Subject: imaging units for our vineyard tractors

We run a crop-scouting service with our own tractors and mechanics. We need a tractor-mounted crop imaging unit that photographs the vines from the side in stereo, with its own flash. It should process the pictures on board, tag them with satellite position and send results by mobile network. We would take 100 a year. Our aim is 9,000 euro each, with one-off charges spread over the first year's units.

We drive at 6 km/h with leaves 0.6 to 1.5 m from the lens. We need a stereo picture at least every half metre, with motion blur under half a millimetre. Over that whole distance the flash should match full sun, 100,000 lux.

The tractor offers a flat pad, 130 mm square, with four M12 holes on a 90 mm square. Lens height must adjust by at least 250 mm and tilt by 10 degrees each way, and the unit must serve either side of the tractor. One person makes these settings, and it must not run all the way down if they let go. At its lowest, nothing may stand over 1,050 mm above the pad, or the driver loses the row. Held level, it may be 550 mm long along the row and 300 mm across. We lift it on by hand: 18 kg at most, mounting included.

Supply is 12 V through a 15 A fuse; steady draw is 65 W. The voltage dips at engine starts and people pull plugs, but no pictures may be lost. The carrier sees 5 g shocks, and working engines shake it at 38 to 87 Hz. Expect dust, rain and full sun at 40 °C; we ask for IP54.

We pay for repairs ourselves. Field hands must clean whatever clogs without tools, and our mechanics must be able to change any camera, lamp or board with hand tools.

## Design

**What the row asks of the optics**

At 6 km/h the tractor covers 1.67 m/s. A 200 µs flash smears that by 0.33 mm, and five flashes a second give a picture every 0.33 m. The shutter must open no longer than the flash, or sunlight adds blur of its own.

Full sun at 1.5 m would need 100,000 × 1.5² = 225 kcd. I estimate 65 kcd from six lamps, each with three strings of white LEDs at 1.4 A. Matching the sun at 1.5 m would take about 21 lamps. On a 400 × 260 mm face, two cameras and six 80 mm lamp covers already leave only 2 to 3 mm between the middle covers and the window rings. I keep six, and this version falls short. They draw 6 × 4.2 A at 57 V, or 1.4 kW, from a 5,000 µF bank that sags by 1 V per pulse. On average that is under 2 W.

The two cameras sit 100 mm apart behind 8 mm lenses, which gives 0.53 mm of disparity at 1.5 m. They are screwed to one milled 10 mm aluminium bar, with both seats cut in one set-up. The bar keeps the cameras true to each other, and two dowels return it to its place on the front plate.

I consider putting the computer in the cab. Then two camera links and a trigger line run several metres past the vines, and each plug is a repair. Everything goes into one box.

**Cooling without letting the dust in**

The box makes about 65 W. Fully closed, its inside skin is 0.49 m²; at 5 W/m²K the air inside runs 27 K above the skin, and the skin is already hot from the sun. Blowing filtered air through the box cools it but puts dust behind the lenses. I choose a third way: a welded duct from end to end, with the sealed room around it. The computer clamps to an aluminium tray, and a finned heat sink on the tray's other side reaches into the duct. A 92 mm fan moves about 12 l/s. I estimate the computer's plate at 18 K over the air for 40 W.

The duct narrows to 56 mm behind the cameras and flares to 87 mm at both mouths. Its floor is flush with both openings, so rain runs out. The intake foam sits in a printed drawer with two spring detents and a pull ring that reaches past the shield's edge.

What slips past the foam clogs the fins, so the louvre at the outlet comes off by hand too. A screw at its top edge sits behind the shield's lip, in a gap of 14 mm, where no hand can turn it. So two knurled screws hold the lower edge, and slots in the upper one slide up behind two screws that stay set. A slim 350 mm brush, not in the model yet, must come in the box; it passes between the fins, which end 262 mm inside the outlet.

A folded sun shield stands off the housing, with 18 mm of air over the top and 16 mm at the fan end. Its front edge runs out to a visor over the lenses.

**A box for 100 a year**

A moulded or cast housing this size needs a tool of perhaps 40,000 euro, which is 400 euro on each of the first 100. Laser-cut, folded and welded sheet needs none, so the price aim settles it. In aluminium the housing, shield and end plates weigh about 5.6 kg. In steel of the same thickness they would be 2.9 times as heavy, and the product would weigh about 26 kg; at half the thickness they would still be heavier, and less stiff in bending. So the skin is 2 mm 5052, which folds and welds well.

Both mouths have 5 mm welded frames, tapped M4. The rear plate is 3 mm with six screws. The front plate is 5 mm 6061, milled for its O-rings, with twelve screws. Foam gaskets, 3 mm thick, are squeezed to 2 mm on metal spacers, so a heavy hand cannot crush them.

**Carrying 9 kg on a slide**

The head is 9.3 kg, so 5 g is 460 N, 195 mm above the tilt axis. That is 90 N m; I take 95.

A head clamped to a fixed mast leaves the full mast standing in the driver's view. A telescope does not. A 40 × 2 mm square post slides in a 50 × 2.5 mm socket. The bore is 45 mm, because the tube has a weld seam inside, and that 5 mm would rattle. So two vee jaws grip the post's corners at the socket's mouth, and three M8 bolts pull its heel against the slotted wall.

The worst case is fully raised. The head's 460 N acts 607 mm above the jaws, 279 N m, and the mount's own mass brings it to about 330. The heel is then only 94 mm below the jaws, so it takes 3.5 kN. Three bolts at 22 N m give 3 × 13.75 kN × 0.15 = 6.2 kN of friction. The jaws see 4.1 kN and are closed with 10. The post, at a row of holes, has about 2.9 cm³ of section modulus: 114 MPa in S355. The slotted socket sees about 600 N m at the foot, which is 100 MPa.

A sprung pin enters one of 16 holes, 20 mm apart. If the worker lets go of its knob, it springs back against the post and should drop into the next one. If the knob is still held out, or the pin skips a hole, the head falls on. A gas spring inside the post must therefore carry the moving weight; its force and its room beside pin and bolts have to be worked out. With the head off it would throw the post up, so a label must say to leave pin and clamps set until the head is back on.

Yaw is a half-circle slot in the post's cap, for either side of the tractor. Tilt is two nested U-brackets. Their two lock bolts, 42 mm from the pivot, alone hold 2 × 13.75 kN × 0.15 × 42 mm = 173 N m against the 95 needed. The steel is zinc plated, since paint in a clamp creeps.

Under the housing sit four silicone mounts of 60 N/mm each in vibration. With 9.3 kg that gives a bounce near 26 Hz, below the engine's band. After 2.5 mm their lips meet steel washers, which also keep the head captive. A 3 mm channel welded to both end frames takes their bolts, so the floor only has to seal.

**Supply, leads and plugs**

The power board takes 9 V upward and makes 12 V and 57 V. A bought supercapacitor unit holds 750 J. At 52 W that is 14 s, and the computer halts after 5 s without supply. The supply lead hangs in a drip loop that also gives slack for height and yaw. The supply, switch, fan, flash and lamp leads each have a plug of another family, so a mechanic cannot swap one kind for another.

**Putting it together, and taking it apart**

Clinched nuts and spacers go into the bare shell; then duct, floor and frames are welded in and the housing is coated. The housing is set on its mounts, then come shield, filter frame and fan. The loaded tray goes in from the rear. The front plate is built on the bench, hung on two guide pins and screwed on, so nobody holds it while starting twelve screws. Boards come out through the rear; cameras and lamps come off with the front plate. The fan's lead has a spare loop behind the shield, so the fan lifts clear.

**Against the email**

- Picture spacing 0.33 m: met. Blur: 0.33 mm from travel alone; with the head's rocking added, to be tested. Focus from 0.6 to 1.5 m: not shown. Set at 0.86 m, an f/2.8 lens spreads a point over about 2.1 mm on a leaf at 1.5 m. A smaller stop, and the light it costs, have to be worked out with the lamps, then tested.
- Flash: missed. It matches the sun to 0.8 m and gives 29,000 lux at 1.5 m. Each lamp must give at least 225 / 65 = 3.5 times the light, from more LEDs or a narrower beam; the LEDs' room in the reflector's 30 mm throat, the spread over the picture and the draw have to be worked out again. As the 65 kcd are an estimate, the light is to be measured at 1.5 m.
- Position and results: a satellite receiver, modem and roof antenna are fitted; to be tested.
- Pad: met; the foot is 120 mm square with holes on 90.
- Height range 300 mm, tilt 15 degrees each way, either side: met.
- One person, no run-down: missed without the gas spring; the pin is there to catch the next hole once its knob is released; whether it stops a falling head is to be tested.
- Lowest height: met, 928 mm level and about 941 at full tilt.
- Size: met, 473 mm along the row and 265 across, over guard, switch, visor and leads.
- Mass: met on estimate as drawn, 15.2 kg: 9.3 for the head and 5.9 for the mount. That leaves 2.8 kg for the gas spring and brighter lamps. To be weighed with them.
- Draw: 52 W for the computer side, 4 for the fan and 2 for the flash leave 7 for losses. More LEDs would take the flash to 2 × 3.5 = 7 and leave only 2, so it must then be shorter. Recharging the backup goes above 65 W for a short time; at 9 V that is about 8 A, inside the 15 A fuse. To be tested, as is the halt without lost pictures.
- 5 g: post, socket, heel and tilt clamp hold a single shock by the sums above. Fatigue at the post's holes and the socket's slot and welds has to be worked out; for that we need your count of shocks. The foot plate, brackets, yaw clamp, welds and mounts are to be tested; the head may tip 4 to 5 degrees on its mounts in such a shock.
- Engine shake: to be tested. About 0.8 of it still passes at 38 Hz and a tenth at 87. A sway mode, estimated at 21 to 39 Hz depending on height, can touch the band. Stiffer mounts would be worse. Softer ones must bring it well below 38 Hz at every height before release; their rate, and how much further the head then tips, have to be worked out.
- 40 °C and IP54: to be tested.
- Cleaning without tools: met once the brush is added; the filter's drawer pulls out, and the louvre comes off by hand to brush the fins. Repair with hand tools: met. A changed camera needs calibrating again.
- Price: not costed; parts, labour and one-off charges must be added up against the 9,000 euro before release. Folded sheet, no moulds, and bought fan, computer and backup supply serve it.

The model that follows still lacks the gas spring and its warning label, the fins' brush, the softer mounts, the smaller lens stop and the brighter lamps. No unit goes to your people before the spring is in and tried under the full head. The brighter lamps hold up release too, as you asked for what they give.

design.py (build123d, millimetres) builds the pieces and their assembly, and ends with product, the parts list, where each made piece names the folder of its shop programs. Its other words: bodies: what moves as one, the first standing still; joins: how the copies of a body hold; joints: a tree, each at 0 in the pose drawn; after: joints that move first; holds_by: the pair that keeps a setting, or hand, or load; stops: copies that meet at the end of a range; cables: drawn only; order: each copy with the way it comes from, and how far; show: about six seconds of the product at work; stands: false if it is held, hung or bolted down; mounted: what a wall, door or bench holds; yearly: how many are made in a year; spec: the ratings, loads, sizes and flows of such a product; drives: what moves each axis; tools: tool points with their payload. Part 1 of 3:

FILE: design.py
"""Tractor-mounted crop imaging unit: a stereo pair, six lamps and a computer in a sealed housing under a sun shield.

x runs along the row, y toward the crop, z up. Housing sizes are measured from the housing's centre.
"""
from functools import cache
from math import cos, dist, radians, sin, sqrt, tan

from build123d import *


# ---------------------------------------------------------------- standard sizes
CLEAR = {2.5: 2.7, 3: 3.4, 4: 4.5, 5: 5.5, 6: 6.6, 8: 9, 12: 13}  # clearance holes
PITCH = {2.5: 0.45, 3: 0.5, 4: 0.7, 5: 0.8, 6: 1, 8: 1.25}
BUTTON_HEAD = {2.5: (4.7, 1.3, 1.5), 3: (5.7, 1.65, 2), 4: (7.6, 2.2, 2.5), 5: (9.5, 2.75, 3)}  # ISO 7380: across, high, key
CAP_HEAD = {3: (5.5, 3, 2.5), 4: (7, 4, 3), 6: (10, 6, 5)}  # ISO 4762
CLINCH = {3: (4.2, 6.3, 1.5), 4: (5.4, 7.9, 2)}  # self-clinching nuts: shank, body, height
CLINCH_SHANK = 0.9
BLIND_NUT = {3: ((4.2, 1.4), (6.35, 2.2), (3.9, 9.6)), 4: ((6.35, 1.4), (7.95, 3), (5.2, 9.8))}  # blind clinch nuts: shank, flange and barrel, each across and long
BLIND_NUT_TAP = 7
STANDOFF_D, HEAVY_STANDOFF_D, STANDOFF_TAP = {3: 4.2, 4: 7.1}, 5.4, 9.5  # clinch standoffs; the thread's depth in blind ones
SUNK_HEAD_D = 6.72  # ISO 10642 M3
THUMB_SCREW = ((8, 6), (16, 3.5))  # knurled M4 screw: neck and head, each across and long
M3_FLATS = 5.5
M8_FLATS, M8_HEAD, M8_NUT, M8_LOCKNUT = 13, 5.3, 6.8, 9.2
WASHER_BORE = 8.4  # washers and spacers for M8
LOCK_WASHER_BORE, LOCK_WASHER_D, LOCK_WASHER_T = 8.7, 16.6, 2.5  # DIN 25201 M8, wide
SMALL_LOCK_WASHER = (6.5, 10.8, 1.8)  # DIN 25201 M6: bore, across, thick
BONDED_SEAL = (8.7, 16, 1)  # steel ring with a rubber lip, M8: bore, across, thick
WELD_NUT = {8: (14, 6.5, 10.5, 0.9), 16: (24, 13, 18.8, 1.8)}  # DIN 929: flats, height, the hole for its centring collar, and the collar's height
COLLAR_PLAY = 0.1
PIVOT_HOLE = 8.4  # close fit for M8
DOWEL_D, DOWEL_L = 4, 12
INSERT_D, INSERT_L = 5, 8

# ---------------------------------------------------------------- housing
LENGTH, HEIGHT, DEPTH = 400, 260, 232
SHEET, BEND_R = 2, 3
SLOPE_LEG = 52  # upper corners, at 45 degrees
LEAN_H, LEAN = 66, 13  # lower corners: height and angle
REAR_T, REAR_R, PLATE_INSET = 3, 14, 1
FRONT_T = 5
GASKET_T, GASKET_GAP = 3, 2  # foam, free and squeezed
STOP_D, GASKET_LAND = 8, 12  # spacers in the gaskets, on which the screws draw tight
SEAL_T, SEAL_GAP = 1, 0.8  # sealing washers, free and squeezed
FRAME_T, FRAME_INSET, FRAME_R, WELD_GAP = 5, 20, 10, 0.1  # the open shell is clamped round frames and duct for welding
FLOOR_L = 300  # between the shell's returns
DOUBLER_W, DOUBLER_H, DOUBLER_T, DOUBLER_BEND_R = 136, 16, 3, 4  # a channel whose ends are welded to both frames
DOUBLER_WINDOW, DOUBLER_R = (56, 72), 10  # they leave a rung between each pair of bolts
SCREW_INSET = 11
SLOPE_SCREW_X, LEAN_SCREW_Z = 164, -88
FRONT_SCREW_X, FRONT_CORNER_X = 60, 150
GUIDE_X, GUIDE_D, GUIDE_L = 105, 5, 24  # the front plate hangs on two pins while its screws are out

END_X, TOP_Z = LENGTH / 2, HEIGHT / 2
REAR_Y, FRONT_Y = -DEPTH / 2, DEPTH / 2
SHELL_Y0, SHELL_Y1 = REAR_Y + REAR_T + GASKET_GAP, FRONT_Y - FRONT_T - GASKET_GAP
PLATE_IN_Y = FRONT_Y - FRONT_T
DOUBLER_Y0, DOUBLER_Y1 = SHELL_Y0 + FRAME_T + WELD_GAP, SHELL_Y1 - FRAME_T - WELD_GAP
KINK_Z, SHOULDER_Z = LEAN_H - TOP_Z, TOP_Z - SLOPE_LEG
HEEL_X = END_X - LEAN_H * tan(radians(LEAN))

# ---------------------------------------------------------------- sun shield
END_SPACER, TOP_SPACER = 18, 20  # lengths of the clinched standoffs
SHIELD_SLOPE_LEG = 62
SKIRT_L, LIP_L, SHIELD_CORNER_R = 72, 33, 18
VISOR_Y, SKIRT_Y = 144, 104  # the front edge slants from one to the other
HAND_W, HAND_H, HAND_R, HAND_Y = 148, 50, 14, -3
WINDOW_W, WINDOW_H, WINDOW_R = 104, 120, 3
SPACER_Y, SPACER_RISE, SKIRT_SPACER, TOP_SPACER_X = 84, 50, 55, 128
SHIELD_HOLE = 5.5  # wide for M4, as these holes lie beyond two bends
ANTENNA_SPACER = (-135, -94)  # this corner's spacer stands clear of the antenna
BLANKS = [(-106, 44), (87, 44), (87, -27), (143, 44), (143, -27)]  # screws that shut the spare accessory holes
SPARE_HOLE, SPARE_HOLE_D = (10, -27), 6
CLIP_RISE, CLIP_W, CLIP_T = 31, 15, 1.2
CLIP_PATH = [(5.5, 0), (5.5, 3.5), (11.8, 9.5), (11.8, 18.4), (21.5, 18.4)]  # half of the strip: across, out; a 22 mm mast lies on its flanks, clear of the screw
CLIP_HOLE_D, CLIP_HOLE_PITCH = 4.5, 33  # in the ears, for the mast's strap
LABEL_W, LABEL_H, LABEL_T, LABEL_AT = 42, 30, 0.2, (9, 34)

SHIELD_X, SHIELD_Z = END_X + END_SPACER, TOP_Z + TOP_SPACER
SHIELD_KINK_Z = KINK_Z - END_SPACER * tan(radians(LEAN / 2))

# ---------------------------------------------------------------- antenna
ANTENNA_AT, ANTENNA_D, ANTENNA_H = (-90, -56), 104, 31
ANTENNA_FOOT_D, ANTENNA_FOOT_H, ANTENNA_EDGE_R, ANTENNA_DRAFT = 99, 3, 9, 1.5
CREASE_R, CREASE_AT, CREASE_DEPTH, CREASE_TURN = 62, 78, 1, -20
ANTENNA_STUD, ANTENNA_STUD_L, ANTENNA_STUD_BORE = 16, 8, 9  # M16 x 1.5
SMA_D, SMA_FLATS, SMA_OUT, SMA_IN = 6.35, 9, 11, 9  # SMA bulkhead jack, 1/4-36
SMA_NUT_H, SMA_PLUG_AT, SMA_PLUG_L = 2.5, 5, 10
SMA_AT = (57, 38)  # on the slope, behind the hand hole: y, and down from the top
MODEM_JACK_AT = (-72, 46)  # on the far end, below the shield's lip: y, z

# ---------------------------------------------------------------- cooling
FAN, FAN_T, FAN_PITCH, FAN_BORE, FAN_R, FAN_FLANGE = 92, 25, 82.5, 88, 5, 4  # standard 92 x 25 fan
FAN_Y, AIR_Z = 5, 10
FAN_POST_D, FAN_RIB_L = 8.5, 8
FAN_HUB_D, FAN_MOTOR_D, FAN_BLADES, FAN_TIP_GAP, FAN_STRUT = 36, 28, 7, 1, 3
BLADE_SECTIONS = [(16, 20, 48), (43, 30, 28)]  # radius, chord, angle
BLADE_T = 1.2
GUARD_RINGS, GUARD_FIRST_R, GUARD_STEP, GUARD_WIRE, GUARD_RISE, GUARD_EYE_D = 6, 8, 7, 1.8, 3, 8.6
HOLDER_W, HOLDER_H, HOLDER_T, HOLDER_R = 102, 118, 14, 4
HOLDER_SCREWS = (88, 109)  # their nuts stand 8 clear of the duct
FILTER, FILTER_T, FILTER_R, FILTER_ASIDE, FILTER_GRIP = (87, 68), 8, 3, 1.5, 0.6  # it lies over the duct's mouth, cut a little larger than its pocket
DRAWER_T, DRAWER_WALL, DRAWER_PLAY, DRAWER_LEAD = 10, 2, 0.3, 1.5  # the filter's drawer pulls out toward the crop, between shell and shield
GRID_T, GRID_BAR, GRID_BARS = 2, 1.6, 3  # they back the foam
PULL_T, PULL_W, PULL_REACH, PULL_RING_D, PULL_HOLE_D = 5, 20, 122, 30, 22  # its ring stands ahead of the front plate, and reaches past the shield's edge
LATCH_L, LATCH_T, LATCH_SLIT, LATCH_ROOT, BARB_H, BARB_L = 20, 3, 1.5, 6, 0.9, 3  # two spring detents hold it in by 0.6 each, and let go at about 15 N
GUTTER_W, GUTTER_DEPTH, SPOUT_W = 5, 2.5, 12  # in the frame's back, level with the duct's floor
GROMMET_AT, GROMMET_HOLE, GROMMET_D, GROMMET_LIP = (30, 66), 10, 13, 1.5  # the fan's plug passes the hole
FAN_WIRE, FAN_PAIR = 1.5, 0.9  # each wire lies this far aside and above the pair's middle, or below it
FAN_LOOP = 65  # the lead runs this far out and back behind the shield, so that the fan can be lifted clear
DUCT_Y0, DUCT_Y1, DUCT_H, MOUTH_R = -40, 16, 82, 1  # inside the duct; both mouths are flush with it, so it drains at any pitch
FLARE_X, FLARE = 82, 15  # beyond the cameras the duct widens to the fan's size at both ends: from where, and its angle
DUCT_T = 1.5
BULKHEAD_T, BULKHEAD_EAR_L, BULKHEAD_EAR_H = 3, 320, 130
SINK_L, SINK_W, SINK_BASE, SINK_PLAY = 124, 72, 5, 2  # the sill of its window stands 3 over the duct's floor
FINS, FIN_H, FIN_T, FIN_TIP = 11, 52, 2, 1.2
SINK_SCREWS_X = 112
LOUVRE_W, LOUVRE_H, LOUVRE_T = 102, 124, 1.5
SLATS, SLAT_L, SLAT_W, SLAT_RISE, SLAT_PITCH = 5, 88, 13, 55, 17.5  # they hang outward and shed rain; the lowest opening reaches under the duct's floor
# Air way: filter 5500 mm2, past the fins 3700, louvre 5000. The fan moves about 12 l/s, and the computer's plate runs 18 K over the air at 40 W.

DUCT_L = LENGTH - 2 * (SHEET + WELD_GAP)
MOUTH_Y = DUCT_Y1 + (DUCT_L / 2 - FLARE_X) * tan(radians(FLARE))
MOUTH_MID_Y = (DUCT_Y0 + MOUTH_Y) / 2
DRAWER_H = FILTER[1] + 2 * DRAWER_WALL
DRAWER_ENDS = (FILTER_ASIDE - FILTER[0] / 2 - DRAWER_WALL, FILTER_ASIDE + FILTER[0] / 2 + DRAWER_WALL)
BARB_X = DRAWER_ENDS[0] - LATCH_SLIT - BARB_L / 2
BULKHEAD_H = DUCT_H + 2 * DUCT_T
FIN_PITCH = (SINK_W - FIN_T) / (FINS - 1)
SINK_SCREWS = (SINK_SCREWS_X, 5 * FIN_PITCH)  # between the fins

# ---------------------------------------------------------------- optics
BASELINE = 100
CAMERA, CAMERA_L, CAMERA_RING_D, CAMERA_RING_L = 29, 30, 28, 10
C_MOUNT_D, C_MOUNT_L, C_MOUNT_PITCH = 25.4, 4, 25.4 / 32  # C-mount, 1 inch x 32
CAMERA_SCREWS, CAMERA_TAP_L = [(-10, 7), (10, 7), (0, 24)], 4.5  # across, and from the camera's back
CAMERA_PLUG, CAMERA_PLUG_L, CAMERA_PLUG_X = (10, 18), 11, 6
CAMERA_SOCKET, CAMERA_SOCKET_L, PLUG_GRIP = (5, 9), 5, 0.04
LENS_D, LENS_L, LENS_SET_BACK = 33, 36, 4
LENS_GLASS_D, LENS_GLASS_L, LENS_STOP_D, LENS_CROWN = 24, 32, 21, 2
PORT_D, GLASS_D, GLASS_T = 38, 50, 3
ORING_BORE, ORING_CORD, GROOVE_W, GROOVE_DEPTH = 44, 2, 2.9, 1.3
GLASS_FLOAT = 0.25  # the O-ring holds the glass off the plate
RETAINER_D, RETAINER_T, RETAINER_BORE, RETAINER_PLAY, RETAINER_PCD, RETAINER_LEAD = 68, 6, 44, 0.4, 59, 1.5
BAFFLE_BORE, BAFFLE_T = 26, 6
BAR_L, BAR_W, BAR_T, BAR_SEAT, BAR_SEAT_PLAY = 188, 73, 10, 1, 0.2
BAR_NOTCH_W, BAR_NOTCH_L, BAR_NOTCH_R, BAR_CORNER = 40, 43, 7, 28
BAR_SCREWS_X, BAR_DOWELS_X, BAR_TAP_L, BAR_DRILL_L, BAR_REAM_L = (-86, 0, 86), (-76, 76), 13, 16, 8
LAMPS = [(-132, 46, 90), (0, 72, 180), (132, 46, 90), (-132, -46, 270), (0, -72, 180), (132, -46, 270)]  # x, z, the way its plug points
LAMP_D, LAMP_PORT_D, SPIGOT_H, SPIGOT_PLAY = 72, 55, 1.5, 0.4  # the reflector's flange, and its spigot in the plate's port
LAMP_PCD, LAMP_ANGLES = 63, (0, 130, 230)  # its own screws lie under the cover, and fit one way only
COVER, COVER_T, COVER_R, COVER_PITCH = 80, 5, 10, 64
LAMP_RING_BORE, LAMP_GROOVE_DEPTH = 72, 1.4  # the cover's screws stand outside the O-ring, in blind nuts
LIMITER_D, LIMITER_L, LIMITER_FLANGE = 5, 4, (9, 1)  # flanged sleeves, on which the cover's screws draw tight at 0.6 N m
COVER_FLOAT, COVER_HOLE, COVER_SPOT_D = 0.1, 5.5, 10  # only the O-ring presses the cover to their flanges, with under 2 MPa
REFLECTOR_L, REFLECTOR_D, REFLECTOR_FLANGE, REFLECTOR_WALL, WAIST_R, THROAT_D, THROAT_L, MOUTH_D = 40, 56, 5, 2, 2.5, 30, 1, 52
LED_SCREW_X = 24
LED_BOARD_L, LED_BOARD_W, LED_PLUG_X = 91, 40, 36
PAD_T, PAD_GAP = 0.5, 0.4  # thermal pad, free and squeezed
EDGE_BREAK = 0.5

GLASS_SEAT = GLASS_T + GLASS_FLOAT
COVER_SEAT = LIMITER_L - COVER_FLOAT  # from the sealing face, whatever the sheet's thickness
CONE_SLOPE = (MOUTH_D - THROAT_D) / 2 / (REFLECTOR_L + SPIGOT_H - THROAT_L)
BAR_TOP_Z = BAR_SEAT - CAMERA / 2
BAR_MID_Z = BAR_TOP_Z - BAR_T / 2
LENS_Y = FRONT_Y - LENS_SET_BACK - LENS_L
CAMERA_Y = LENS_Y - CAMERA_RING_L - CAMERA_L
CAMERAS_X = (-BASELINE / 2, BASELINE / 2)

# ---------------------------------------------------------------- electronics
TRAY_L, TRAY_H, TRAY_FLANGE = 324, 148, 18
TRAY_WINDOW, TRAY_WINDOW_R = 68, 10  # behind each board
TRAY_SCREWS = [(x, z) for x in (-150, -50, 50, 150) for z in (-57, 57)]
PCB_T, PCB_R, PCB_HOLE = 1.6, 3, 3.2
BOARD, BOARD_PITCH, BOARD_X, BOARD_STANDOFF = 100, 90, 111, 10
MODULE, MODULE_T, MODULE_PITCH, MODULE_PLATE = (87, 100), 16, (77, 90), 6  # it stands upright, so that its studs lie dry behind the tray's gasket
MODULE_BODY, MODULE_STUD_L = (83, 80), 12  # four standoffs on these studs clamp its plate to the tray, on thermal paste
CARRIER = (92, 105)
CARD_X, CARD_LIFT, CARD_T, CARD_SLOT, CARD_BOSS_D, CARD_CHIP_T = -36, 4, 0.8, 3, 5, 2  # M.2 cards
CARDS = {"drive": (-30, 60, 22), "receiver": (-6, 42, 22), "modem": (22, 42, 30)}  # z, length, width
CARRIER_SOCKETS = {"usb 1": (17.5, 34, 15, 7, 12), "usb 2": (34, 34, 15, 7, 12), "trigger": (20, -6, 16, 7, 9),
                   "power": (40, 20, 9, 10, 12), "network": (37.5, -10, 16, 16, 14), "shutdown": (34, -30, 12, 6, 7)}  # x, z, length, width, height
BACKUP, BACKUP_PITCH, BACKUP_Y = (80, 135), (72, 127), -21  # the backup supply lies on the doubler, where the housing is coolest
BACKUP_CELLS, CELL_D, CELL_L, CELL_PITCH = 4, 18, 60, 20
BACKUP_SOCKETS = {"in": (21, -56, 10, 8, 10), "out": (4, -56, 9, 10, 12), "shutdown": (-14, -56, 12, 6, 7)}  # x, y, length, width, height
ANGLE_PLUG_H, ANGLE_PLUG_TAIL = 15, 18  # right-angle plugs on the carrier: how high they stand, and where their lead leaves
POWER_PLUGS = {"supply": (-3, -41), "switch": (40, 8), "computer": (-41, 20), "fan": (-22, 43), "flash": (-41, -22)}
CONVERTER, CONVERTER_AT, CONVERTER_LIFT, CONVERTER_PLATE = (34, 36.8, 13), (-4, 11), 1, 3  # a wide sixteenth brick with a baseplate
BRICK_ROW, BRICK_STEP, BRICK_PIN_PLAY, BRICK_PIN_OUT = 13.97, 3.81, 0.3, 1.2
BRICK_PINS = {number: (side * BRICK_ROW, steps * BRICK_STEP, hole) for number, side, steps, hole in (  # DOSA sixteenth brick: anticlockwise, seen from above
    (1, 1, -2, 1.9), (2, 1, 0, 1.3), (3, 1, 2, 1.9), (4, -1, 2, 1.9), (6, -1, 0, 1.3), (7, -1, -1, 1.3), (8, -1, -2, 1.9))}
FLASH_PLUGS = {"supply": (41, -22), "trigger": (42, 14), "lamps": [(x, z) for z in (42, -42) for x in (-25, -5, 15)]}
SWITCH_AT, SWITCH_HOLE, SWITCH_KNOB_D, SWITCH_KNOB_L, SWITCH_BODY_L = (-84, 18), 22, 34, 28, 28  # 22 mm panel switch
DATA_AT, DATA_HOLE, DATA_FLANGE_D, DATA_NOSE_D, DATA_L = (-84, -30), 16, 20, 12, 14  # M12 eight-pin socket, M16 x 1.5 panel thread
POWER_AT, POWER_HOLE, POWER_FLANGE_D, POWER_NOSE_L, POWER_BODY_L, POWER_PLUG_L, LEAD_D = (108, 60), 20, 27, 12, 16, 42, 7
DATA_CAP_D, DATA_CAP_L, DATA_THREAD_L = 16, 12, 8
COUPLER_GLAND_D, COUPLER_GLAND_L = 17, 22  # the supply lead is sealed and gripped in its coupler's own gland
BREATHER_AT, BREATHER_HOLE, BREATHER_FLATS, BREATHER_H, BREATHER_L = (-110, 60), 12, 17, 8, 10  # M12 x 1.5
PANEL_PLAY, PANEL_FLANGE, PANEL_NUT_H = 0.3, 3, 4

LAYERS = (-81, -87, -94, -103)  # the planes behind the boards in which the harness runs
CLAW_BASE, CLAW_BASE_T, CLAW_RISE, CLAW_BORE, CLAW_WALL, CLAW_MOUTH = 16, 2, 22, 5, 1.5, 1.2  # stand-off cable holders
CLAW_Y, FAN_LANE_Y, FAN_CLAWS_X, COAX_X, UNDER_Z = -25, -10, (-68, 30), -12, -92

LOFT_Z, GAP_Z = TOP_Z - SHEET - CLAW_RISE, TOP_Z + 4  # the harness over the duct, and under the shield
DUCT_TOP_Z = AIR_Z + DUCT_H / 2 + DUCT_T
USB_X, SYNC_X = BASELINE / 2 + CAMERA_PLUG_X, BASELINE / 2 - CAMERA_PLUG_X
TRAY_Y = DUCT_Y0 - BULKHEAD_T - GASKET_GAP  # its face toward the duct
BOARD_Y = TRAY_Y - BOARD_STANDOFF
MODULE_STANDOFF = MODULE_T - MODULE_PLATE
CARRIER_Y = TRAY_Y - SHEET - MODULE_T

# ---------------------------------------------------------------- mount
ISOLATOR_PITCH = 100  # four M8 on a square, as wide as the disc allows
ISOLATOR_SEAT_D, ISOLATOR_CORE_L = 22, 9  # a rubber core, bonded to its sleeve, carries the head in shear
ISOLATOR_D, ISOLATOR_BEAD_D = 28, 25  # its upper lip bears the weight; the lower one is pushed through the disc
ISOLATOR_LIP, ISOLATOR_LIP_BORE, ISOLATOR_TRAVEL = 3.5, 18, 2.5  # its lips hold it in the disc, and meet the washers in a shock; drawn without the 0.6 of sag
ISOLATOR_SLEEVE_D, SNUBBER_T, PILLAR_D, PILLAR_H, ISOLATOR_BOLT_L = 12, 2, 20, 20, 70
DISC_D, DISC_T = 170, 10
CRADLE_SCREWS, DISC_WINDOW, DISC_WINDOW_PCD = (32, 40), (56, 42), 108
CRADLE_T, CRADLE_R, YOKE_T, YOKE_R, BRACKET_W, YOKE_SPAN = 4, 4, 5, 10, 64, 84
SHIM_T, SHIM_W = 1, 24
PITCH_DROP, YOKE_H, LOCK_R, TILT = 25, 74, 42, 15
YOKE_EAR_R, CRADLE_EAR_R, TONGUE_ROOT, TONGUE_R = 16, 13, 44, 12
CAP_D, CAP_FLAT, CAP_T, YAW_LOCK_R, YAW = 102, 34, 6, 38, 180
POST, POST_L, POST_WALL = 40, 460, 2
SOCKET, SOCKET_L, SOCKET_WALL = 50, 428, 2.5  # its seam lies in the 5 mm gap opposite the slot
JAW_T, JAW_ARM, JAW_GAP, JAW_R = 12, 9, 3, 2  # two vee jaws grip the post across its corners at the socket's mouth, a finger's room under the lowered cap
JAW_EAR, JAW_SPAN, JAW_SCREW_PITCH, JAW_SCREW_L = 13, 80, 66, 30
GUSSET_W, GUSSET_H, GUSSET_T, GUSSET_TOE, GUSSET_ASIDE = 30, 90, 3, 5, 18.5  # one on each face, near its stiff corner
INDEX_Z, INDEX_PITCH, INDEX_HOLE = 410, 20, 10  # a sprung pin carries the post by a row of holes while the clamp bolts are slack
INDEX_PIN_D, INDEX_STROKE, PLUNGER_D, PLUNGER_L, PLUNGER_FLATS, PLUNGER_HEAD = 8, 8, 16, 19, 19, 8  # index plunger M16 x 1.5
INDEX_KNOB_D, INDEX_KNOB_L = 31, 24
CLAMP_BOLTS, NUT_BAR, NUT_BAR_T = (12, 34, 56), (20, 68), 8
CLAMP_PLATE_W, CLAMP_PLATE_T, CLAMP_PLATE_R = 26, 5, 4  # it spreads their pull over the slot's lips
LIFT, RAISED, POST_LOWEST = 300, 40, 12
FOOT, FOOT_T, FOOT_PITCH, FOOT_R, DRAIN_D = 120, 6, 90, 12, 30  # four M12 to the tractor's carrier
TAB_Z, TAB_W, TAB_T, TAB_REACH = 390, 36, 4, 34

ISOLATOR_H = ISOLATOR_LIP + ISOLATOR_TRAVEL
POST_Z = POST_LOWEST + RAISED
YAW_Z = POST_Z + POST_L + CAP_T
PITCH_Z = YAW_Z + YOKE_H
DISC_Z = PITCH_Z + PITCH_DROP
PILLAR_Z = DISC_Z + DISC_T + ISOLATOR_H + SNUBBER_T
HEAD_Z = PILLAR_Z + PILLAR_H + SNUBBER_T + TOP_Z
CRADLE_SPAN = YOKE_SPAN - 2 * (YOKE_T + SHIM_T)
SOCKET_Y = POST / 2 + SOCKET_WALL - SOCKET / 2  # the clamp bolts draw the post against the slotted wall
INDEX_PLAY = (INDEX_HOLE - INDEX_PIN_D) / 2
INDEX_HOLES = [INDEX_Z - INDEX_PLAY - POST_LOWEST - lift for lift in range(0, LIFT + 1, INDEX_PITCH)]  # each rests on the pin with its top
POST_TRAVEL = LIFT + INDEX_PLAY  # at the upper stop the last hole is centred on the pin
SLOT_PLAY = (CLEAR[8] - 8) / 2
SLOT_Z = (POST_LOWEST + CLAMP_BOLTS[0] + SLOT_PLAY - FOOT_T, POST_LOWEST + CLAMP_BOLTS[-1] + POST_TRAVEL - SLOT_PLAY - FOOT_T)

# ---------------------------------------------------------------- places
X, Y, Z = Vector(1, 0, 0), Vector(0, 1, 0), Vector(0, 0, 1)
BASE = (Align.CENTER, Align.CENTER, Align.MIN)
HANG = (Align.CENTER, Align.CENTER, Align.MAX)
FLIP = Rot(180, 0, 0)


def at(x, y, z, way=Z):
    """A place whose z points that way; on upright faces its y points up."""
    return Plane((x, y, z), x_dir=X if abs(way.Z) > 0.99 else Z.cross(way), z_dir=way).location


def out(distance):
    return Pos(0, 0, distance)


def facet(a, b):
    """The face from corner a to corner b of an outline in x, z: its x is the product's y, its z points outward."""
    return Plane((a[0], 0, a[1]), x_dir=Y, z_dir=(b[1] - a[1], 0, a[0] - b[0])).location


def corners(width, height):
    return [(i * width / 2, k * height / 2) for k in (-1, 1) for i in (-1, 1)]


def ring_of(diameter, count=4, start=45):
    return [(diameter / 2 * cos(radians(start + 360 * k / count)), diameter / 2 * sin(radians(start + 360 * k / count))) for k in range(count)]


def lamp_screws(turn=0):
    return [ring_of(LAMP_PCD, 1, turn + angle)[0] for angle in LAMP_ANGLES]


def waist(z):
    """The radius of the reflector's outside between its flanges."""
    return THROAT_D / 2 + (z - THROAT_L) * CONE_SLOPE + REFLECTOR_WALL


def mirrored(points):
    return [*points, *((-x, z) for x, z in reversed(points))]


OUTLINE = mirrored([(HEEL_X, -TOP_Z), (END_X, KINK_Z), (END_X, SHOULDER_Z), (END_X - SLOPE_LEG, TOP_Z)])
SHIELD_SHOULDER_Z = SHIELD_Z - SHIELD_SLOPE_LEG
SKIRT_TIP = (SKIRT_L * sin(radians(LEAN)) - SHIELD_X, SHIELD_KINK_Z - SKIRT_L * cos(radians(LEAN)))
SHIELD_PATH = [(SHIELD_X, SHIELD_SHOULDER_Z - LIP_L), *mirrored([(SHIELD_X, SHIELD_SHOULDER_Z), (SHIELD_X - SHIELD_SLOPE_LEG, SHIELD_Z)]),
               (-SHIELD_X, SHIELD_KINK_Z), SKIRT_TIP]
SLOPE, LEANING = facet(*OUTLINE[4:6]), facet(*OUTLINE[6:8])

EDGE_SCREWS = mirrored([(SLOPE_SCREW_X, END_X + SHOULDER_Z - SCREW_INSET * sqrt(2) - SLOPE_SCREW_X),
                        (END_X - (KINK_Z - LEAN_SCREW_Z) * tan(radians(LEAN)) - SCREW_INSET / cos(radians(LEAN)), LEAN_SCREW_Z)])
REAR_SCREWS = [*EDGE_SCREWS, (0, TOP_Z - SCREW_INSET), (0, SCREW_INSET - TOP_Z)]
FRONT_SCREWS = [*EDGE_SCREWS, *corners(2 * FRONT_SCREW_X, HEIGHT - 2 * SCREW_INSET), *mirrored([(END_X - SCREW_INSET, 0), (FRONT_CORNER_X, SCREW_INSET - TOP_Z)])]
GUIDE_PINS = mirrored([(GUIDE_X, TOP_Z - SCREW_INSET)])

HEAD = Pos(0, 0, HEAD_Z)
FAN_SEAT = at(-END_X, FAN_Y, AIR_Z, -X)
FAN_PLACE = FAN_SEAT * out(HOLDER_T)
LOUVRE_SEAT = at(END_X, MOUTH_MID_Y, AIR_Z, X)
GROMMET_SEAT = at(-END_X, *GROMMET_AT, -X)
SWITCH_SEAT, DATA_SEAT = at(END_X, *SWITCH_AT, X), at(END_X, *DATA_AT, X)
BREATHER_SEAT = at(*BREATHER_AT, -TOP_Z, -Z)
POWER_SEAT = at(*POWER_AT, -TOP_Z, -Z)
COUPLER_SEAT = at(SOCKET / 2 + TAB_REACH, SOCKET_Y - TAB_T / 2, TAB_Z, -Y)
SMA_SEATS = [SLOPE * Pos(*SMA_AT), at(END_X, *MODEM_JACK_AT, X)]
HOLDER_SEATS = [FAN_SEAT * Pos(*p) for p in corners(*HOLDER_SCREWS)]
LOUVRE_SEATS = [LOUVRE_SEAT * Pos(*p) for p in corners(*HOLDER_SCREWS)]
END_SPACERS = [*(at(-END_X, y, AIR_Z + z, -X) for y, z in corners(2 * SPACER_Y, 2 * SPACER_RISE)), *(LEANING * Pos(y, SKIRT_SPACER) for y in (-SPACER_Y, SPACER_Y))]
TOP_SPACERS = [at(x, y, TOP_Z) for x, y in [ANTENNA_SPACER, *corners(2 * TOP_SPACER_X, 2 * SPACER_Y)[1:]]]
CLIP_SEATS = [at(-SHIELD_X, -SPACER_Y, AIR_Z + z, -X) for z in (CLIP_RISE, -CLIP_RISE)]
BLANK_SEATS = [at(*p, SHIELD_Z) for p in BLANKS]
ANTENNA_SEAT = at(*ANTENNA_AT, SHIELD_Z)
ISOLATORS = corners(ISOLATOR_PITCH, ISOLATOR_PITCH)
BACKUP_POSTS = [(x, BACKUP_Y + y) for x, y in corners(*BACKUP_PITCH)]
BACKUP_PLACE = at(0, BACKUP_Y, SHEET + BOARD_STANDOFF - TOP_Z)

PORTS = [at(x, FRONT_Y, 0, Y) for x in CAMERAS_X]
RETAINER_SCREWS, COVER_SCREWS = ring_of(RETAINER_PCD, start=0), corners(COVER_PITCH, COVER_PITCH)
COVER_HOLES = [(x + u, z + v) for x, z, _ in LAMPS for u, v in COVER_SCREWS]
REFLECTOR_HOLES = [(u - x, z + v) for x, z, turn in LAMPS for u, v in lamp_screws(180 - turn)]  # seen from the crop
LAMP_SEATS = [at(x, FRONT_Y, z, Y) * Rot(0, 0, 180 - turn) for x, z, turn in LAMPS]
REFLECTOR_PLACES = [p * out(-FRONT_T - REFLECTOR_L) for p in LAMP_SEATS]
CAMERA_PLACES = [at(x, CAMERA_Y, 0, Y) for x in CAMERAS_X]
CAMERA_HOLES = [(x + across, CAMERA_Y + along) for x in CAMERAS_X for across, along in CAMERA_SCREWS]

TRAY = at(0, TRAY_Y, AIR_Z, -Y)
BOARD_POSTS = [(side * BOARD_X + x, z) for side in (-1, 1) for x, z in corners(BOARD_PITCH, BOARD_PITCH)]
CARRIER_PLACE = at(0, CARRIER_Y, AIR_Z, -Y)
ANGLE_PLUGS = {name: CARRIER_PLACE * Pos(x, z, PCB_T + height) * Rot(0, 0, -90 * (name == "network"))
               for name, (x, z, _, _, height) in CARRIER_SOCKETS.items() if name in ("usb 1", "usb 2", "network")}
CARD_PLACES = {name: CARRIER_PLACE * Pos(CARD_X, z, PCB_T + CARD_LIFT) for name, (z, _, _) in CARDS.items()}
CLAW_SEATS = [*(at(x - BOARD_X, CLAW_Y, (TOP_Z - SHEET) * z / abs(z), Z * (-z / abs(z))) for x, z in FLASH_PLUGS["lamps"]),
              *(at(x, y, TOP_Z - SHEET, -Z) for x, y in ((-USB_X, CLAW_Y), (COAX_X, CLAW_Y), (USB_X, CLAW_Y), (SYNC_X + 2, 0))),
              *(at(x, FAN_LANE_Y, DUCT_TOP_Z) * Rot(0, 0, 90) for x in FAN_CLAWS_X)]

TILT_SEATS = [at(side * YOKE_SPAN / 2, 0, PITCH_Z - drop, X * side) for side in (-1, 1) for drop in (0, LOCK_R)]
CLAMP_SEATS = [at(0, POST / 2 + SOCKET_WALL + CLAMP_PLATE_T, POST_Z + z, Y) for z in CLAMP_BOLTS]
FIXED_JAW, LOOSE_JAW = (Pos(0, 0, FOOT_T + SOCKET_L) * Rot(0, 0, turn) for turn in (-45, 135))
JAW_SEATS = [at(side * JAW_SCREW_PITCH / 2, JAW_GAP / 2 + JAW_EAR, JAW_T / 2, Y) for side in (-1, 1)]
YAW_SEATS = [at(0, 0, YAW_Z + YOKE_T), at(0, YAW_LOCK_R, YAW_Z - CAP_T, -Z)]
DISC_SEATS = [*(at(*p, DISC_Z + DISC_T) for p in ISOLATORS), *(at(*p, DISC_Z, -Z) for p in ISOLATORS)]
INDEX_SEAT = at(0, SOCKET_Y - SOCKET / 2, INDEX_Z, -Y)
PLUNGER_SEAT = INDEX_SEAT * out(WELD_NUT[PLUNGER_D][1])
GUSSET_PLACES = [Pos(0, SOCKET_Y, FOOT_T) * Rot(0, 0, turn) * at(SOCKET / 2, GUSSET_ASIDE + GUSSET_T / 2, 0, -Y) for turn in range(0, 360, 90)]
STUD_SEATS = [HEAD * at(*p, SHEET + DOUBLER_T - TOP_Z) for p in ISOLATORS]


# ---------------------------------------------------------------- shared sketches
@cache
def housing_face(inset, radius):
    """The housing's eight-sided outline, moved inward."""
    with BuildSketch() as face:
        Polygon(*OUTLINE, align=None)
        offset(amount=-inset, kind=Kind.INTERSECTION)
        fillet(face.vertices(), radius)
    return face.sketch


def folded(points, thickness=SHEET, radius=BEND_R):
    """The section of a folded sheet whose outside runs anticlockwise through the points."""
    ways = [(Vector(b) - Vector(a)).normalized() for a, b in zip(points, points[1:])]
    inner = [Vector(p) + Z.cross(u + v) * (thickness / (1 + u.dot(v))) for p, u, v in zip(points, [ways[0], *ways], [*ways, ways[-1]])]
    with BuildSketch() as section:
        with BuildLine():
            FilletPolyline(*points, radius=radius + thickness)
            FilletPolyline(*inner, radius=radius)
            Line(points[0], inner[0])
            Line(points[-1], inner[-1])
        make_face()
    return section.sketch


def arc_slot(radius, middle, sweep):
    """The slot in which an M8 lock bolt sweeps that angle, from end to end."""
    half = sweep / 2 - SLOT_PLAY / radians(radius)
    with BuildSketch() as slot:
        SlotArc(Edge.make_circle(radius, start_angle=middle - half, end_angle=middle + half), CLEAR[8])
    return slot.sketch


def ear(root, bend, centre, radius):
    """A bracket's ear: the bracket's width through its bend, tapering to a round end."""
    way = 1 if centre > root else -1
    with BuildSketch() as face:
        with BuildLine():
            ends = [(side * BRACKET_W / 2, root + way * bend) for side in (1, -1)]
            tips = [(side * radius * cos(radians(20)), centre + way * radius * sin(radians(20))) for side in (1, -1)]
            Polyline(tips[0], ends[0], (ends[0][0], root), (ends[1][0], root), ends[1], tips[1])
            ThreePointArc(tips[0], (0, centre + way * radius), tips[1])
        make_face()
    return face.sketch


def tube(size, wall):
    """Square tube to EN 10219."""
    with BuildSketch() as section:
        RectangleRounded(size, size, 2 * wall)
        RectangleRounded(size - 2 * wall, size - 2 * wall, wall, mode=Mode.SUBTRACT)
    return section.sketch


# ---------------------------------------------------------------- housing
def make_shell():
    with BuildPart() as shell:
        with BuildSketch(Plane.XZ.offset(-SHELL_Y1)):
            add(folded([(FLOOR_L / 2, -TOP_Z), *OUTLINE, (-FLOOR_L / 2, -TOP_Z)]))
        extrude(amount=SHELL_Y1 - SHELL_Y0)
        with BuildSketch(Plane.YZ) as mouth:  # air inlet and outlet
            with Locations((MOUTH_MID_Y, AIR_Z)):
                Rectangle(MOUTH_Y - DUCT_Y0, DUCT_H)
            for side, radius in zip(mouth.vertices().group_by(Axis.X), (MOUTH_R, BEND_R)):
                fillet([mouth.vertices().sort_by_distance(corner)[0] for corner in side], radius)
        extrude(amount=END_X, both=True, mode=Mode.SUBTRACT)
        for seats, diameter in ((END_SPACERS, STANDOFF_D[4]), (TOP_SPACERS, HEAVY_STANDOFF_D), (HOLDER_SEATS + LOUVRE_SEATS, BLIND_NUT[4][0][0]),
                                (SMA_SEATS, SMA_D + PANEL_PLAY / 2), ([GROMMET_SEAT], GROMMET_HOLE),
                                ([SWITCH_SEAT], SWITCH_HOLE + PANEL_PLAY), ([DATA_SEAT], DATA_HOLE + PANEL_PLAY)):
            with Locations(*seats):
                Hole(diameter / 2, 2 * SHEET)
    return shell.part


def make_floor():
    with BuildPart() as floor:
        with BuildSketch():
            with Locations((0, (SHELL_Y0 + SHELL_Y1) / 2)):
                Rectangle(FLOOR_L - 2 * WELD_GAP, SHELL_Y1 - SHELL_Y0)
        extrude(amount=SHEET)
        for points, diameter in ((ISOLATORS, CLEAR[8]), ([POWER_AT], POWER_HOLE + PANEL_PLAY), ([BREATHER_AT], BREATHER_HOLE + PANEL_PLAY)):
            with Locations(*points):
                Hole(diameter / 2)
    return floor.part


def make_doubler():
    half = DOUBLER_W / 2
    with BuildPart() as doubler:
        with BuildSketch(Plane.XZ.offset(-DOUBLER_Y1)):
            add(folded([(-half, DOUBLER_H), (-half, 0), (half, 0), (half, DOUBLER_H)], DOUBLER_T, DOUBLER_BEND_R))
        extrude(amount=DOUBLER_Y1 - DOUBLER_Y0)
        with BuildSketch():
            with GridLocations(0, ISOLATOR_PITCH, 1, 3):
                RectangleRounded(*DOUBLER_WINDOW, DOUBLER_R)
        extrude(amount=DOUBLER_T, mode=Mode.SUBTRACT)
        for points, diameter in ((ISOLATORS, CLEAR[8]), (BACKUP_POSTS, STANDOFF_D[3])):
            with Locations(*points):
                Hole(diameter / 2)
    return doubler.part


def mouth_ring(inset, radius, thickness, screws, hole, pins=()):
    """A ring round one of the housing's two mouths."""
    with BuildPart() as ring:
        with BuildSketch():
            add(housing_face(inset, radius))
            add(housing_face(FRAME_INSET, FRAME_R), mode=Mode.SUBTRACT)
        extrude(amount=thickness)
        with Locations(*screws):
            Hole(hole / 2)
        if pins:
            with Locations(*pins):
                Hole(GUIDE_D / 2)
    return ring.part


def make_rear_frame():
    return mouth_ring(SHEET + WELD_GAP, BEND_R, FRAME_T, REAR_SCREWS, 4)


def make_front_frame():
    return mouth_ring(SHEET + WELD_GAP, BEND_R, FRAME_T, FRONT_SCREWS, 4, GUIDE_PINS)


def make_rear_gasket():
    return mouth_ring(2 * PLATE_INSET, REAR_R, GASKET_T, REAR_SCREWS, STOP_D)


def make_front_gasket():
    return mouth_ring(2 * PLATE_INSET, REAR_R, GASKET_T, FRONT_SCREWS, STOP_D, GUIDE_PINS)


def make_rear_plate():
    with BuildPart() as plate:
        with BuildSketch():
            add(housing_face(PLATE_INSET, REAR_R))
        extrude(amount=REAR_T)
        with Locations(*REAR_SCREWS):
            Hole(CLEAR[4] / 2)
    return plate.part


def make_sun_shield():
    with BuildPart() as shield:
        with BuildSketch(Plane.XZ.offset(-VISOR_Y)):
            add(folded(SHIELD_PATH))
        extrude(amount=VISOR_Y - REAR_Y)
        with BuildSketch(Plane.YZ):  # the slanting front edge leaves a visor over the lenses
            below = SKIRT_TIP[1] - SHEET
            Polygon((VISOR_Y, SHIELD_SHOULDER_Z - BEND_R - SHEET), (SKIRT_Y, below), (VISOR_Y, below), align=None)
        extrude(amount=LENGTH, both=True, mode=Mode.SUBTRACT)
        tips = [e for e in shield.edges().filter_by(GeomType.LINE) if abs(e.length - SHEET) < 0.1
                and min(dist((e.center().X, e.center().Z), p) for p in (SHIELD_PATH[0], SKIRT_TIP)) < SHEET]
        fillet(tips, SHIELD_CORNER_R)
        with BuildSketch(facet(*SHIELD_PATH[3:5]) * Pos(HAND_Y, dist(*SHIELD_PATH[3:5]) / 2)):  # hand hole
            RectangleRounded(HAND_W, HAND_H, HAND_R)
        with BuildSketch(FAN_SEAT * out(END_SPACER)):  # fan window
            RectangleRounded(WINDOW_W, WINDOW_H, WINDOW_R)
        extrude(amount=-SHEET, mode=Mode.SUBTRACT)
        for seats, diameter in (([p * out(END_SPACER) for p in END_SPACERS], SHIELD_HOLE), (CLIP_SEATS, CLINCH[4][0]),
                                (BLANK_SEATS, CLINCH[3][0]), ([at(*SPARE_HOLE, SHIELD_Z)], SPARE_HOLE_D),
                                ([ANTENNA_SEAT], ANTENNA_STUD + PANEL_PLAY)):
            with Locations(*seats):
                Hole(diameter / 2, 2 * SHEET)
        with Locations(*[p * out(TOP_SPACER) for p in TOP_SPACERS]):  # flush screws
            CounterSinkHole(CLEAR[3] / 2, SUNK_HEAD_D / 2, 2 * SHEET, 90)
    return shield.part


# ---------------------------------------------------------------- cooling
def channel(depth):
    """The duct's section, from the outside of its web."""
    return folded([(-depth, -BULKHEAD_H / 2), (0, -BULKHEAD_H / 2), (0, BULKHEAD_H / 2), (-depth, BULKHEAD_H / 2)], DUCT_T)


def make_duct():
    with BuildPart() as duct:
        with BuildSketch(Plane.YZ):
            with Locations((DUCT_Y1 + DUCT_T, 0)):
                add(channel(DUCT_Y1 + DUCT_T - DUCT_Y0))
        extrude(amount=FLARE_X - WELD_GAP, both=True)
    return duct.part


def flare_web():
    """The outside of the flared web: x runs along it, and z points into the duct."""
    along = Vector(cos(radians(FLARE)), sin(radians(FLARE)))
    return Plane((FLARE_X, DUCT_Y1 + DUCT_T / cos(radians(FLARE)), 0), x_dir=along, z_dir=along.cross(Z))


def make_duct_flare():
    web = flare_web()
    with BuildPart() as flare:
        with BuildSketch(Plane(web.origin, x_dir=-web.z_dir, z_dir=web.x_dir)):
            add(channel(2 * DUCT_H))
        extrude(amount=DUCT_L / 2, both=True)
        with Locations((FLARE_X, DUCT_Y0)):
            Box(DUCT_L / 2 - FLARE_X, DEPTH, HEIGHT, align=(Align.MIN, Align.MIN, Align.CENTER), mode=Mode.INTERSECT)
        length = (DUCT_L / 2 - FLARE_X - DUCT_T * sin(radians(FLARE))) / cos(radians(FLARE))
        with Locations(web.location * Pos(-DUCT_T / 2, 0), web.location * Pos(length + DUCT_T / 2, 0)):  # the web's ends are square to the sheet
            Box(DUCT_T, HEIGHT, DUCT_T, align=BASE, mode=Mode.SUBTRACT)
    return flare.part


def make_bulkhead():  # closes the duct and carries the tray
    with BuildPart() as bulkhead:
        with BuildSketch():
            Rectangle(DUCT_L, BULKHEAD_H)
            RectangleRounded(BULKHEAD_EAR_L, BULKHEAD_EAR_H, FRAME_R / 2)
            RectangleRounded(SINK_L + 2 * SINK_PLAY, SINK_W + 2 * SINK_PLAY, SINK_PLAY, mode=Mode.SUBTRACT)
        extrude(amount=BULKHEAD_T)
        with Locations(*TRAY_SCREWS):
            Hole(CLINCH[4][0] / 2)
    return bulkhead.part


def sink_section():
    """The extruded section: across the base, and up the fins."""
    points = [(-SINK_W / 2, 0), (SINK_W / 2, 0)]
    for k in range(FINS):
        middle = (SINK_W - FIN_T) / 2 - k * FIN_PITCH
        points += [(middle + FIN_T / 2, SINK_BASE), (middle + FIN_TIP / 2, SINK_BASE + FIN_H), (middle - FIN_TIP / 2, SINK_BASE + FIN_H), (middle - FIN_T / 2, SINK_BASE)]
    return points


def make_heat_sink():  # screwed to the tray on thermal paste
    with BuildPart() as sink:
        with BuildSketch(Plane.YZ):
            Polygon(*sink_section(), align=None)
        extrude(amount=SINK_L / 2, both=True)
        with Locations(*corners(*SINK_SCREWS)):
            Hole(3 / 2)
    return sink.part


def barbs(edge, length):
    """A barb, or its notch, on both edges of the drawer, with flanks at 45 degrees."""
    with BuildSketch() as pair:
        with Locations((BARB_X, edge)):
            Trapezoid(length, BARB_H, 45, align=(Align.CENTER, Align.MIN))
        mirror(about=Plane.XZ)
    return pair.sketch


def make_filter_frame():
    with BuildPart() as frame:
        with BuildSketch():
            RectangleRounded(HOLDER_W, HOLDER_H, HOLDER_R)
            with Locations((FAN_Y - GROMMET_AT[0], HOLDER_H / 2)):  # way for the fan's lead
                RectangleRounded(GROMMET_D + 2, 2 * (HOLDER_H / 2 + AIR_Z - GROMMET_AT[1]) + GROMMET_D + 2, HOLDER_R, mode=Mode.SUBTRACT)
        extrude(amount=HOLDER_T)
        with BuildSketch():  # the fan's bore, only as high as the filter, so that no air passes round it
            Circle(FAN_BORE / 2)
            Rectangle(FAN_BORE, FILTER[1], mode=Mode.INTERSECT)
        extrude(amount=HOLDER_T, mode=Mode.SUBTRACT)
        with BuildSketch():  # the drawer's slot
            with Locations((DRAWER_ENDS[1] + DRAWER_PLAY, 0)):
                Rectangle(HOLDER_W, DRAWER_H + 2 * DRAWER_PLAY, align=(Align.MAX, Align.CENTER))
            add(barbs(DRAWER_H / 2 + DRAWER_PLAY, BARB_L - 2 * DRAWER_PLAY))
        extrude(amount=DRAWER_T + DRAWER_PLAY, mode=Mode.SUBTRACT)
        with BuildSketch():  # gutter and spout
            with Locations((0, -DUCT_H / 2)):
                Rectangle(HOLDER_W, GUTTER_W)
                Rectangle(SPOUT_W, HOLDER_H / 2, align=(Align.CENTER, Align.MAX))
        extrude(amount=GUTTER_DEPTH, mode=Mode.SUBTRACT)
        with Locations(*corners(*HOLDER_SCREWS)):
            Hole(CLEAR[4] / 2)
        with Locations(*[(*p, HOLDER_T) for p in corners(FAN_PITCH, FAN_PITCH)]):
            Hole(INSERT_D / 2, INSERT_L + 1.5)
    return frame.part


def make_filter_drawer():
    near, far = DRAWER_ENDS
    shoulder = near - LATCH_SLIT - LATCH_L - LATCH_ROOT
    with BuildPart() as drawer:
        with BuildSketch() as rim:
            with Locations((FILTER_ASIDE, 0)):
                Rectangle(far - near, DRAWER_H)
            chamfer(rim.vertices().group_by(Axis.X)[-1], DRAWER_LEAD)
        extrude(amount=DRAWER_T)
        with BuildSketch(Plane.XY.offset(GRID_T)):
            with Locations((FILTER_ASIDE, 0)):
                RectangleRounded(*FILTER, FILTER_R)
        with BuildSketch():
            with Locations((FILTER_ASIDE, 0)):
                RectangleRounded(*FILTER, FILTER_R)
                with GridLocations(FILTER[0] / (GRID_BARS + 1), 0, GRID_BARS, 1):
                    Rectangle(GRID_BAR, DRAWER_H, mode=Mode.SUBTRACT)
        extrude(amount=DRAWER_T, mode=Mode.SUBTRACT)
        with BuildSketch():  # pull, with the spring arms
            with Locations(((shoulder + near) / 2, 0)):
                Rectangle(near - shoulder, DRAWER_H)
                Rectangle(near - shoulder, DRAWER_H - 2 * LATCH_T, mode=Mode.SUBTRACT)
            with Locations((near, 0)):
                Rectangle(LATCH_SLIT, DRAWER_H, align=(Align.MAX, Align.CENTER), mode=Mode.SUBTRACT)
                Rectangle(PULL_REACH + near, PULL_W, align=(Align.MAX, Align.CENTER))
            with Locations((shoulder, 0)):
                Rectangle(LATCH_ROOT, DRAWER_H, align=(Align.MIN, Align.CENTER))
            add(barbs(DRAWER_H / 2, BARB_L))
            with Locations((-PULL_REACH, 0)):
                Circle(PULL_RING_D / 2)
                Circle(PULL_HOLE_D / 2, mode=Mode.SUBTRACT)
        extrude(amount=PULL_T)
    return drawer.part


def make_filter():
    with BuildPart() as pad:
        with BuildSketch():
            RectangleRounded(*(side + FILTER_GRIP for side in FILTER), FILTER_R)
        extrude(amount=FILTER_T)
    return pad.part

def make_louvre():
    with BuildPart() as louvre:
        with BuildSketch():
            Rectangle(LOUVRE_W, LOUVRE_H)
            with GridLocations(0, SLAT_PITCH, 1, SLATS):
                Rectangle(SLAT_L, SLAT_W, mode=Mode.SUBTRACT)
        extrude(amount=LOUVRE_T)
        with BuildSketch(Plane.YZ):
            with Locations((SLAT_W / 2, LOUVRE_T / 2)), GridLocations(SLAT_PITCH, 0, SLATS, 1):
                Circle(LOUVRE_T / 2)
                Rectangle(SLAT_W, LOUVRE_T, rotation=180 - SLAT_RISE, align=(Align.MIN, Align.CENTER))
        extrude(amount=SLAT_L / 2, both=True)
        with Locations(*corners(*HOLDER_SCREWS)):
            Hole(CLEAR[4] / 2)
        with BuildSketch():  # the upper holes are open slots, which slide up behind two screws that stay set
            with Locations(*corners(*HOLDER_SCREWS)[2:]):
                Rectangle(CLEAR[4], LOUVRE_H, align=(Align.CENTER, Align.MIN))
        extrude(amount=LOUVRE_T, mode=Mode.SUBTRACT)
    return louvre.part


def make_fan_frame():
    with BuildPart() as frame:
        with BuildSketch(Plane.XY, Plane.XY.offset(FAN_T - FAN_FLANGE)):
            RectangleRounded(FAN, FAN, FAN_R)
        extrude(amount=FAN_FLANGE)
        with BuildSketch() as wall:
            Rectangle(FAN, FAN)
            chamfer(wall.vertices(), FAN - FAN_PITCH + FAN_R)
        extrude(amount=FAN_T)
        with PolarLocations(FAN_PITCH / sqrt(2), 4, 45):  # a rib and a closed post at each corner
            Box(FAN_RIB_L, FAN_STRUT, FAN_T, align=(Align.MAX, Align.CENTER, Align.MIN))
            Cylinder(FAN_POST_D / 2, FAN_T, align=BASE)
        Hole(FAN_BORE / 2)
        with GridLocations(FAN_PITCH, FAN_PITCH, 2, 2):
            Hole(CLEAR[4] / 2)
        for turn in (0, 90):
            Box(FAN_BORE + 1, FAN_STRUT, FAN_STRUT, rotation=(0, 0, turn), align=BASE)
        Cylinder(FAN_HUB_D / 2, FAN_STRUT, align=BASE)
        Cylinder(FAN_MOTOR_D / 2, FAN_T - FAN_FLANGE, align=BASE)
    return frame.part


def make_fan_rotor():
    with BuildPart() as blade:
        for radius, chord, angle in BLADE_SECTIONS:
            with BuildSketch(Plane.YZ.offset(radius)):
                with Locations((0, (FAN_T + FAN_STRUT) / 2)):
                    Rectangle(chord, BLADE_T, rotation=-angle)
        loft()
    with BuildPart() as rotor:
        with Locations(out(FAN_STRUT + 1)):
            Cylinder(FAN_HUB_D / 2, FAN_T - FAN_STRUT - 2, align=BASE)
        fillet(rotor.edges().sort_by(Axis.Z)[-1], 2)
        with PolarLocations(0, FAN_BLADES):
            add(blade.part)
        Cylinder(FAN_BORE / 2 - FAN_TIP_GAP, FAN_T, align=BASE, mode=Mode.INTERSECT)
        Cylinder(FAN_MOTOR_D / 2 + 0.05, FAN_T - FAN_FLANGE + 0.05, align=BASE, mode=Mode.SUBTRACT)
    return rotor.part


def make_fan_guard():
    eye, top = FAN_PITCH / sqrt(2), GUARD_RISE + GUARD_WIRE * 0.6
    with BuildPart() as guard:
        with BuildSketch(Plane.XZ):
            with Locations(*[(GUARD_FIRST_R + k * GUARD_STEP, GUARD_RISE) for k in range(GUARD_RINGS)]):
                RegularPolygon(GUARD_WIRE / 2, 8, major_radius=False, rotation=22.5)  # round wire
        revolve(axis=Axis.Z)
        for turn in (45, 135):
            with BuildSketch(Plane.YZ.rotated((0, 0, turn))):
                with Locations((0, top)):
                    RegularPolygon(GUARD_WIRE / 2, 8, major_radius=False, rotation=22.5)
            extrude(amount=eye - GUARD_EYE_D / 2 - 0.5, both=True)
        with PolarLocations(eye - GUARD_EYE_D / 2 - 0.9, 4, 45):
            Cylinder(GUARD_WIRE * 0.6, top + GUARD_WIRE * 0.6, align=BASE)
        with PolarLocations(eye, 4, 45):
            Cylinder(GUARD_EYE_D / 2, GUARD_WIRE, align=BASE)
            Hole(CLEAR[4] / 2)
    return guard.part


# ---------------------------------------------------------------- optics
def make_front_plate():
    ports, lamps = [(x, 0) for x in CAMERAS_X], [(x, z) for x, z, _ in LAMPS]
    with BuildPart() as plate:
        with BuildSketch():
            add(housing_face(PLATE_INSET, REAR_R))
        extrude(amount=FRONT_T)
        with Locations(*FRONT_SCREWS):
            Hole(CLEAR[4] / 2)
        with Locations(*ports):
            Hole(PORT_D / 2)
            with Locations(*RETAINER_SCREWS):
                Hole(CLEAR[3] / 2)
        with Locations(*lamps):
            Hole(LAMP_PORT_D / 2)
        with Locations(*COVER_HOLES):
            Hole(BLIND_NUT[3][0][0] / 2)
        with Locations(*[(*p, FRONT_T) for p in REFLECTOR_HOLES]):
            CounterSinkHole(CLEAR[3] / 2, SUNK_HEAD_D / 2, counter_sink_angle=90)
        with Locations(*GUIDE_PINS):
            Hole(CLEAR[GUIDE_D] / 2)
        with Locations(*[(x, BAR_MID_Z) for x in BAR_SCREWS_X]):
            Hole(CLEAR[5] / 2)
        with Locations(*[(x, BAR_MID_Z) for x in BAR_DOWELS_X]):
            Hole(DOWEL_D / 2)
        for centres, bore, depth in ((ports, ORING_BORE, GROOVE_DEPTH), (lamps, LAMP_RING_BORE, LAMP_GROOVE_DEPTH)):
            with BuildSketch(Plane.XY.offset(FRONT_T)):  # O-ring grooves
                with Locations(*centres):
                    Circle((bore + ORING_CORD + GROOVE_W) / 2)
                    Circle((bore + ORING_CORD - GROOVE_W) / 2, mode=Mode.SUBTRACT)
            extrude(amount=-depth, mode=Mode.SUBTRACT)
    return plate.part


def bar_outline():
    """The stereo bar in plan, anticlockwise from its rear edge: x, y and each corner's radius."""
    back, root = -BAR_W, -BAR_NOTCH_L
    near, far = (BASELINE - BAR_NOTCH_W) / 2, (BASELINE + BAR_NOTCH_W) / 2
    half = [(BAR_L / 2 - BAR_CORNER, back, BAR_NOTCH_R), (BAR_L / 2, back + BAR_CORNER, BAR_NOTCH_R), (BAR_L / 2, 0, 1), (far, 0, 1),
            (far, root, BAR_NOTCH_R), (near, root, BAR_NOTCH_R), (near, 0, 1)]
    return [*half, *((-x, y, r) for x, y, r in reversed(half))]


def make_stereo_bar():
    with BuildPart() as bar:
        with BuildSketch() as plan:
            Polygon(*[p[:2] for p in bar_outline()], align=None)
            for x, y, radius in bar_outline():
                fillet(plan.vertices().sort_by_distance((x, y, 0))[0], radius)
        extrude(amount=-BAR_T)
        with Locations(*[(x, -BAR_W / 2) for x in CAMERAS_X]):  # both camera seats, milled in one set-up
            Box(CAMERA + BAR_SEAT_PLAY, BAR_W, BAR_SEAT, align=HANG, mode=Mode.SUBTRACT)
        with Locations(*[(x, y - PLATE_IN_Y) for x, y in CAMERA_HOLES]):
            Hole(CLEAR[3] / 2)
        with Locations(*[at(x, 0, -BAR_T / 2, Y) for x in BAR_SCREWS_X]):
            Hole(5 / 2, BAR_TAP_L)
            Hole((5 - PITCH[5]) / 2, BAR_DRILL_L)
        with Locations(*[at(x, 0, -BAR_T / 2, Y) for x in BAR_DOWELS_X]):
            Hole((DOWEL_D + 0.02) / 2, BAR_REAM_L)
            Hole((DOWEL_D - 0.2) / 2, BAR_REAM_L + 1)
    return bar.part


def make_window_retainer():
    seat, bore = (GLASS_D + RETAINER_PLAY) / 2, RETAINER_BORE / 2
    with BuildPart() as retainer:
        with BuildSketch(Plane.XZ):
            Polygon((seat + EDGE_BREAK, 0), (RETAINER_D / 2, 0), (RETAINER_D / 2, RETAINER_T - EDGE_BREAK), (RETAINER_D / 2 - EDGE_BREAK, RETAINER_T),
                    (bore + RETAINER_LEAD, RETAINER_T), (bore, RETAINER_T - RETAINER_LEAD), (bore, GLASS_SEAT), (seat, GLASS_SEAT), (seat, EDGE_BREAK), align=None)
        revolve(axis=Axis.Z)
        with Locations(*RETAINER_SCREWS):
            Hole(3 / 2)
    return retainer.part


def make_baffle():
    with BuildPart() as baffle:
        Cylinder(PORT_D / 2, BAFFLE_T, align=BASE)
        Hole(BAFFLE_BORE / 2)
    return baffle.part
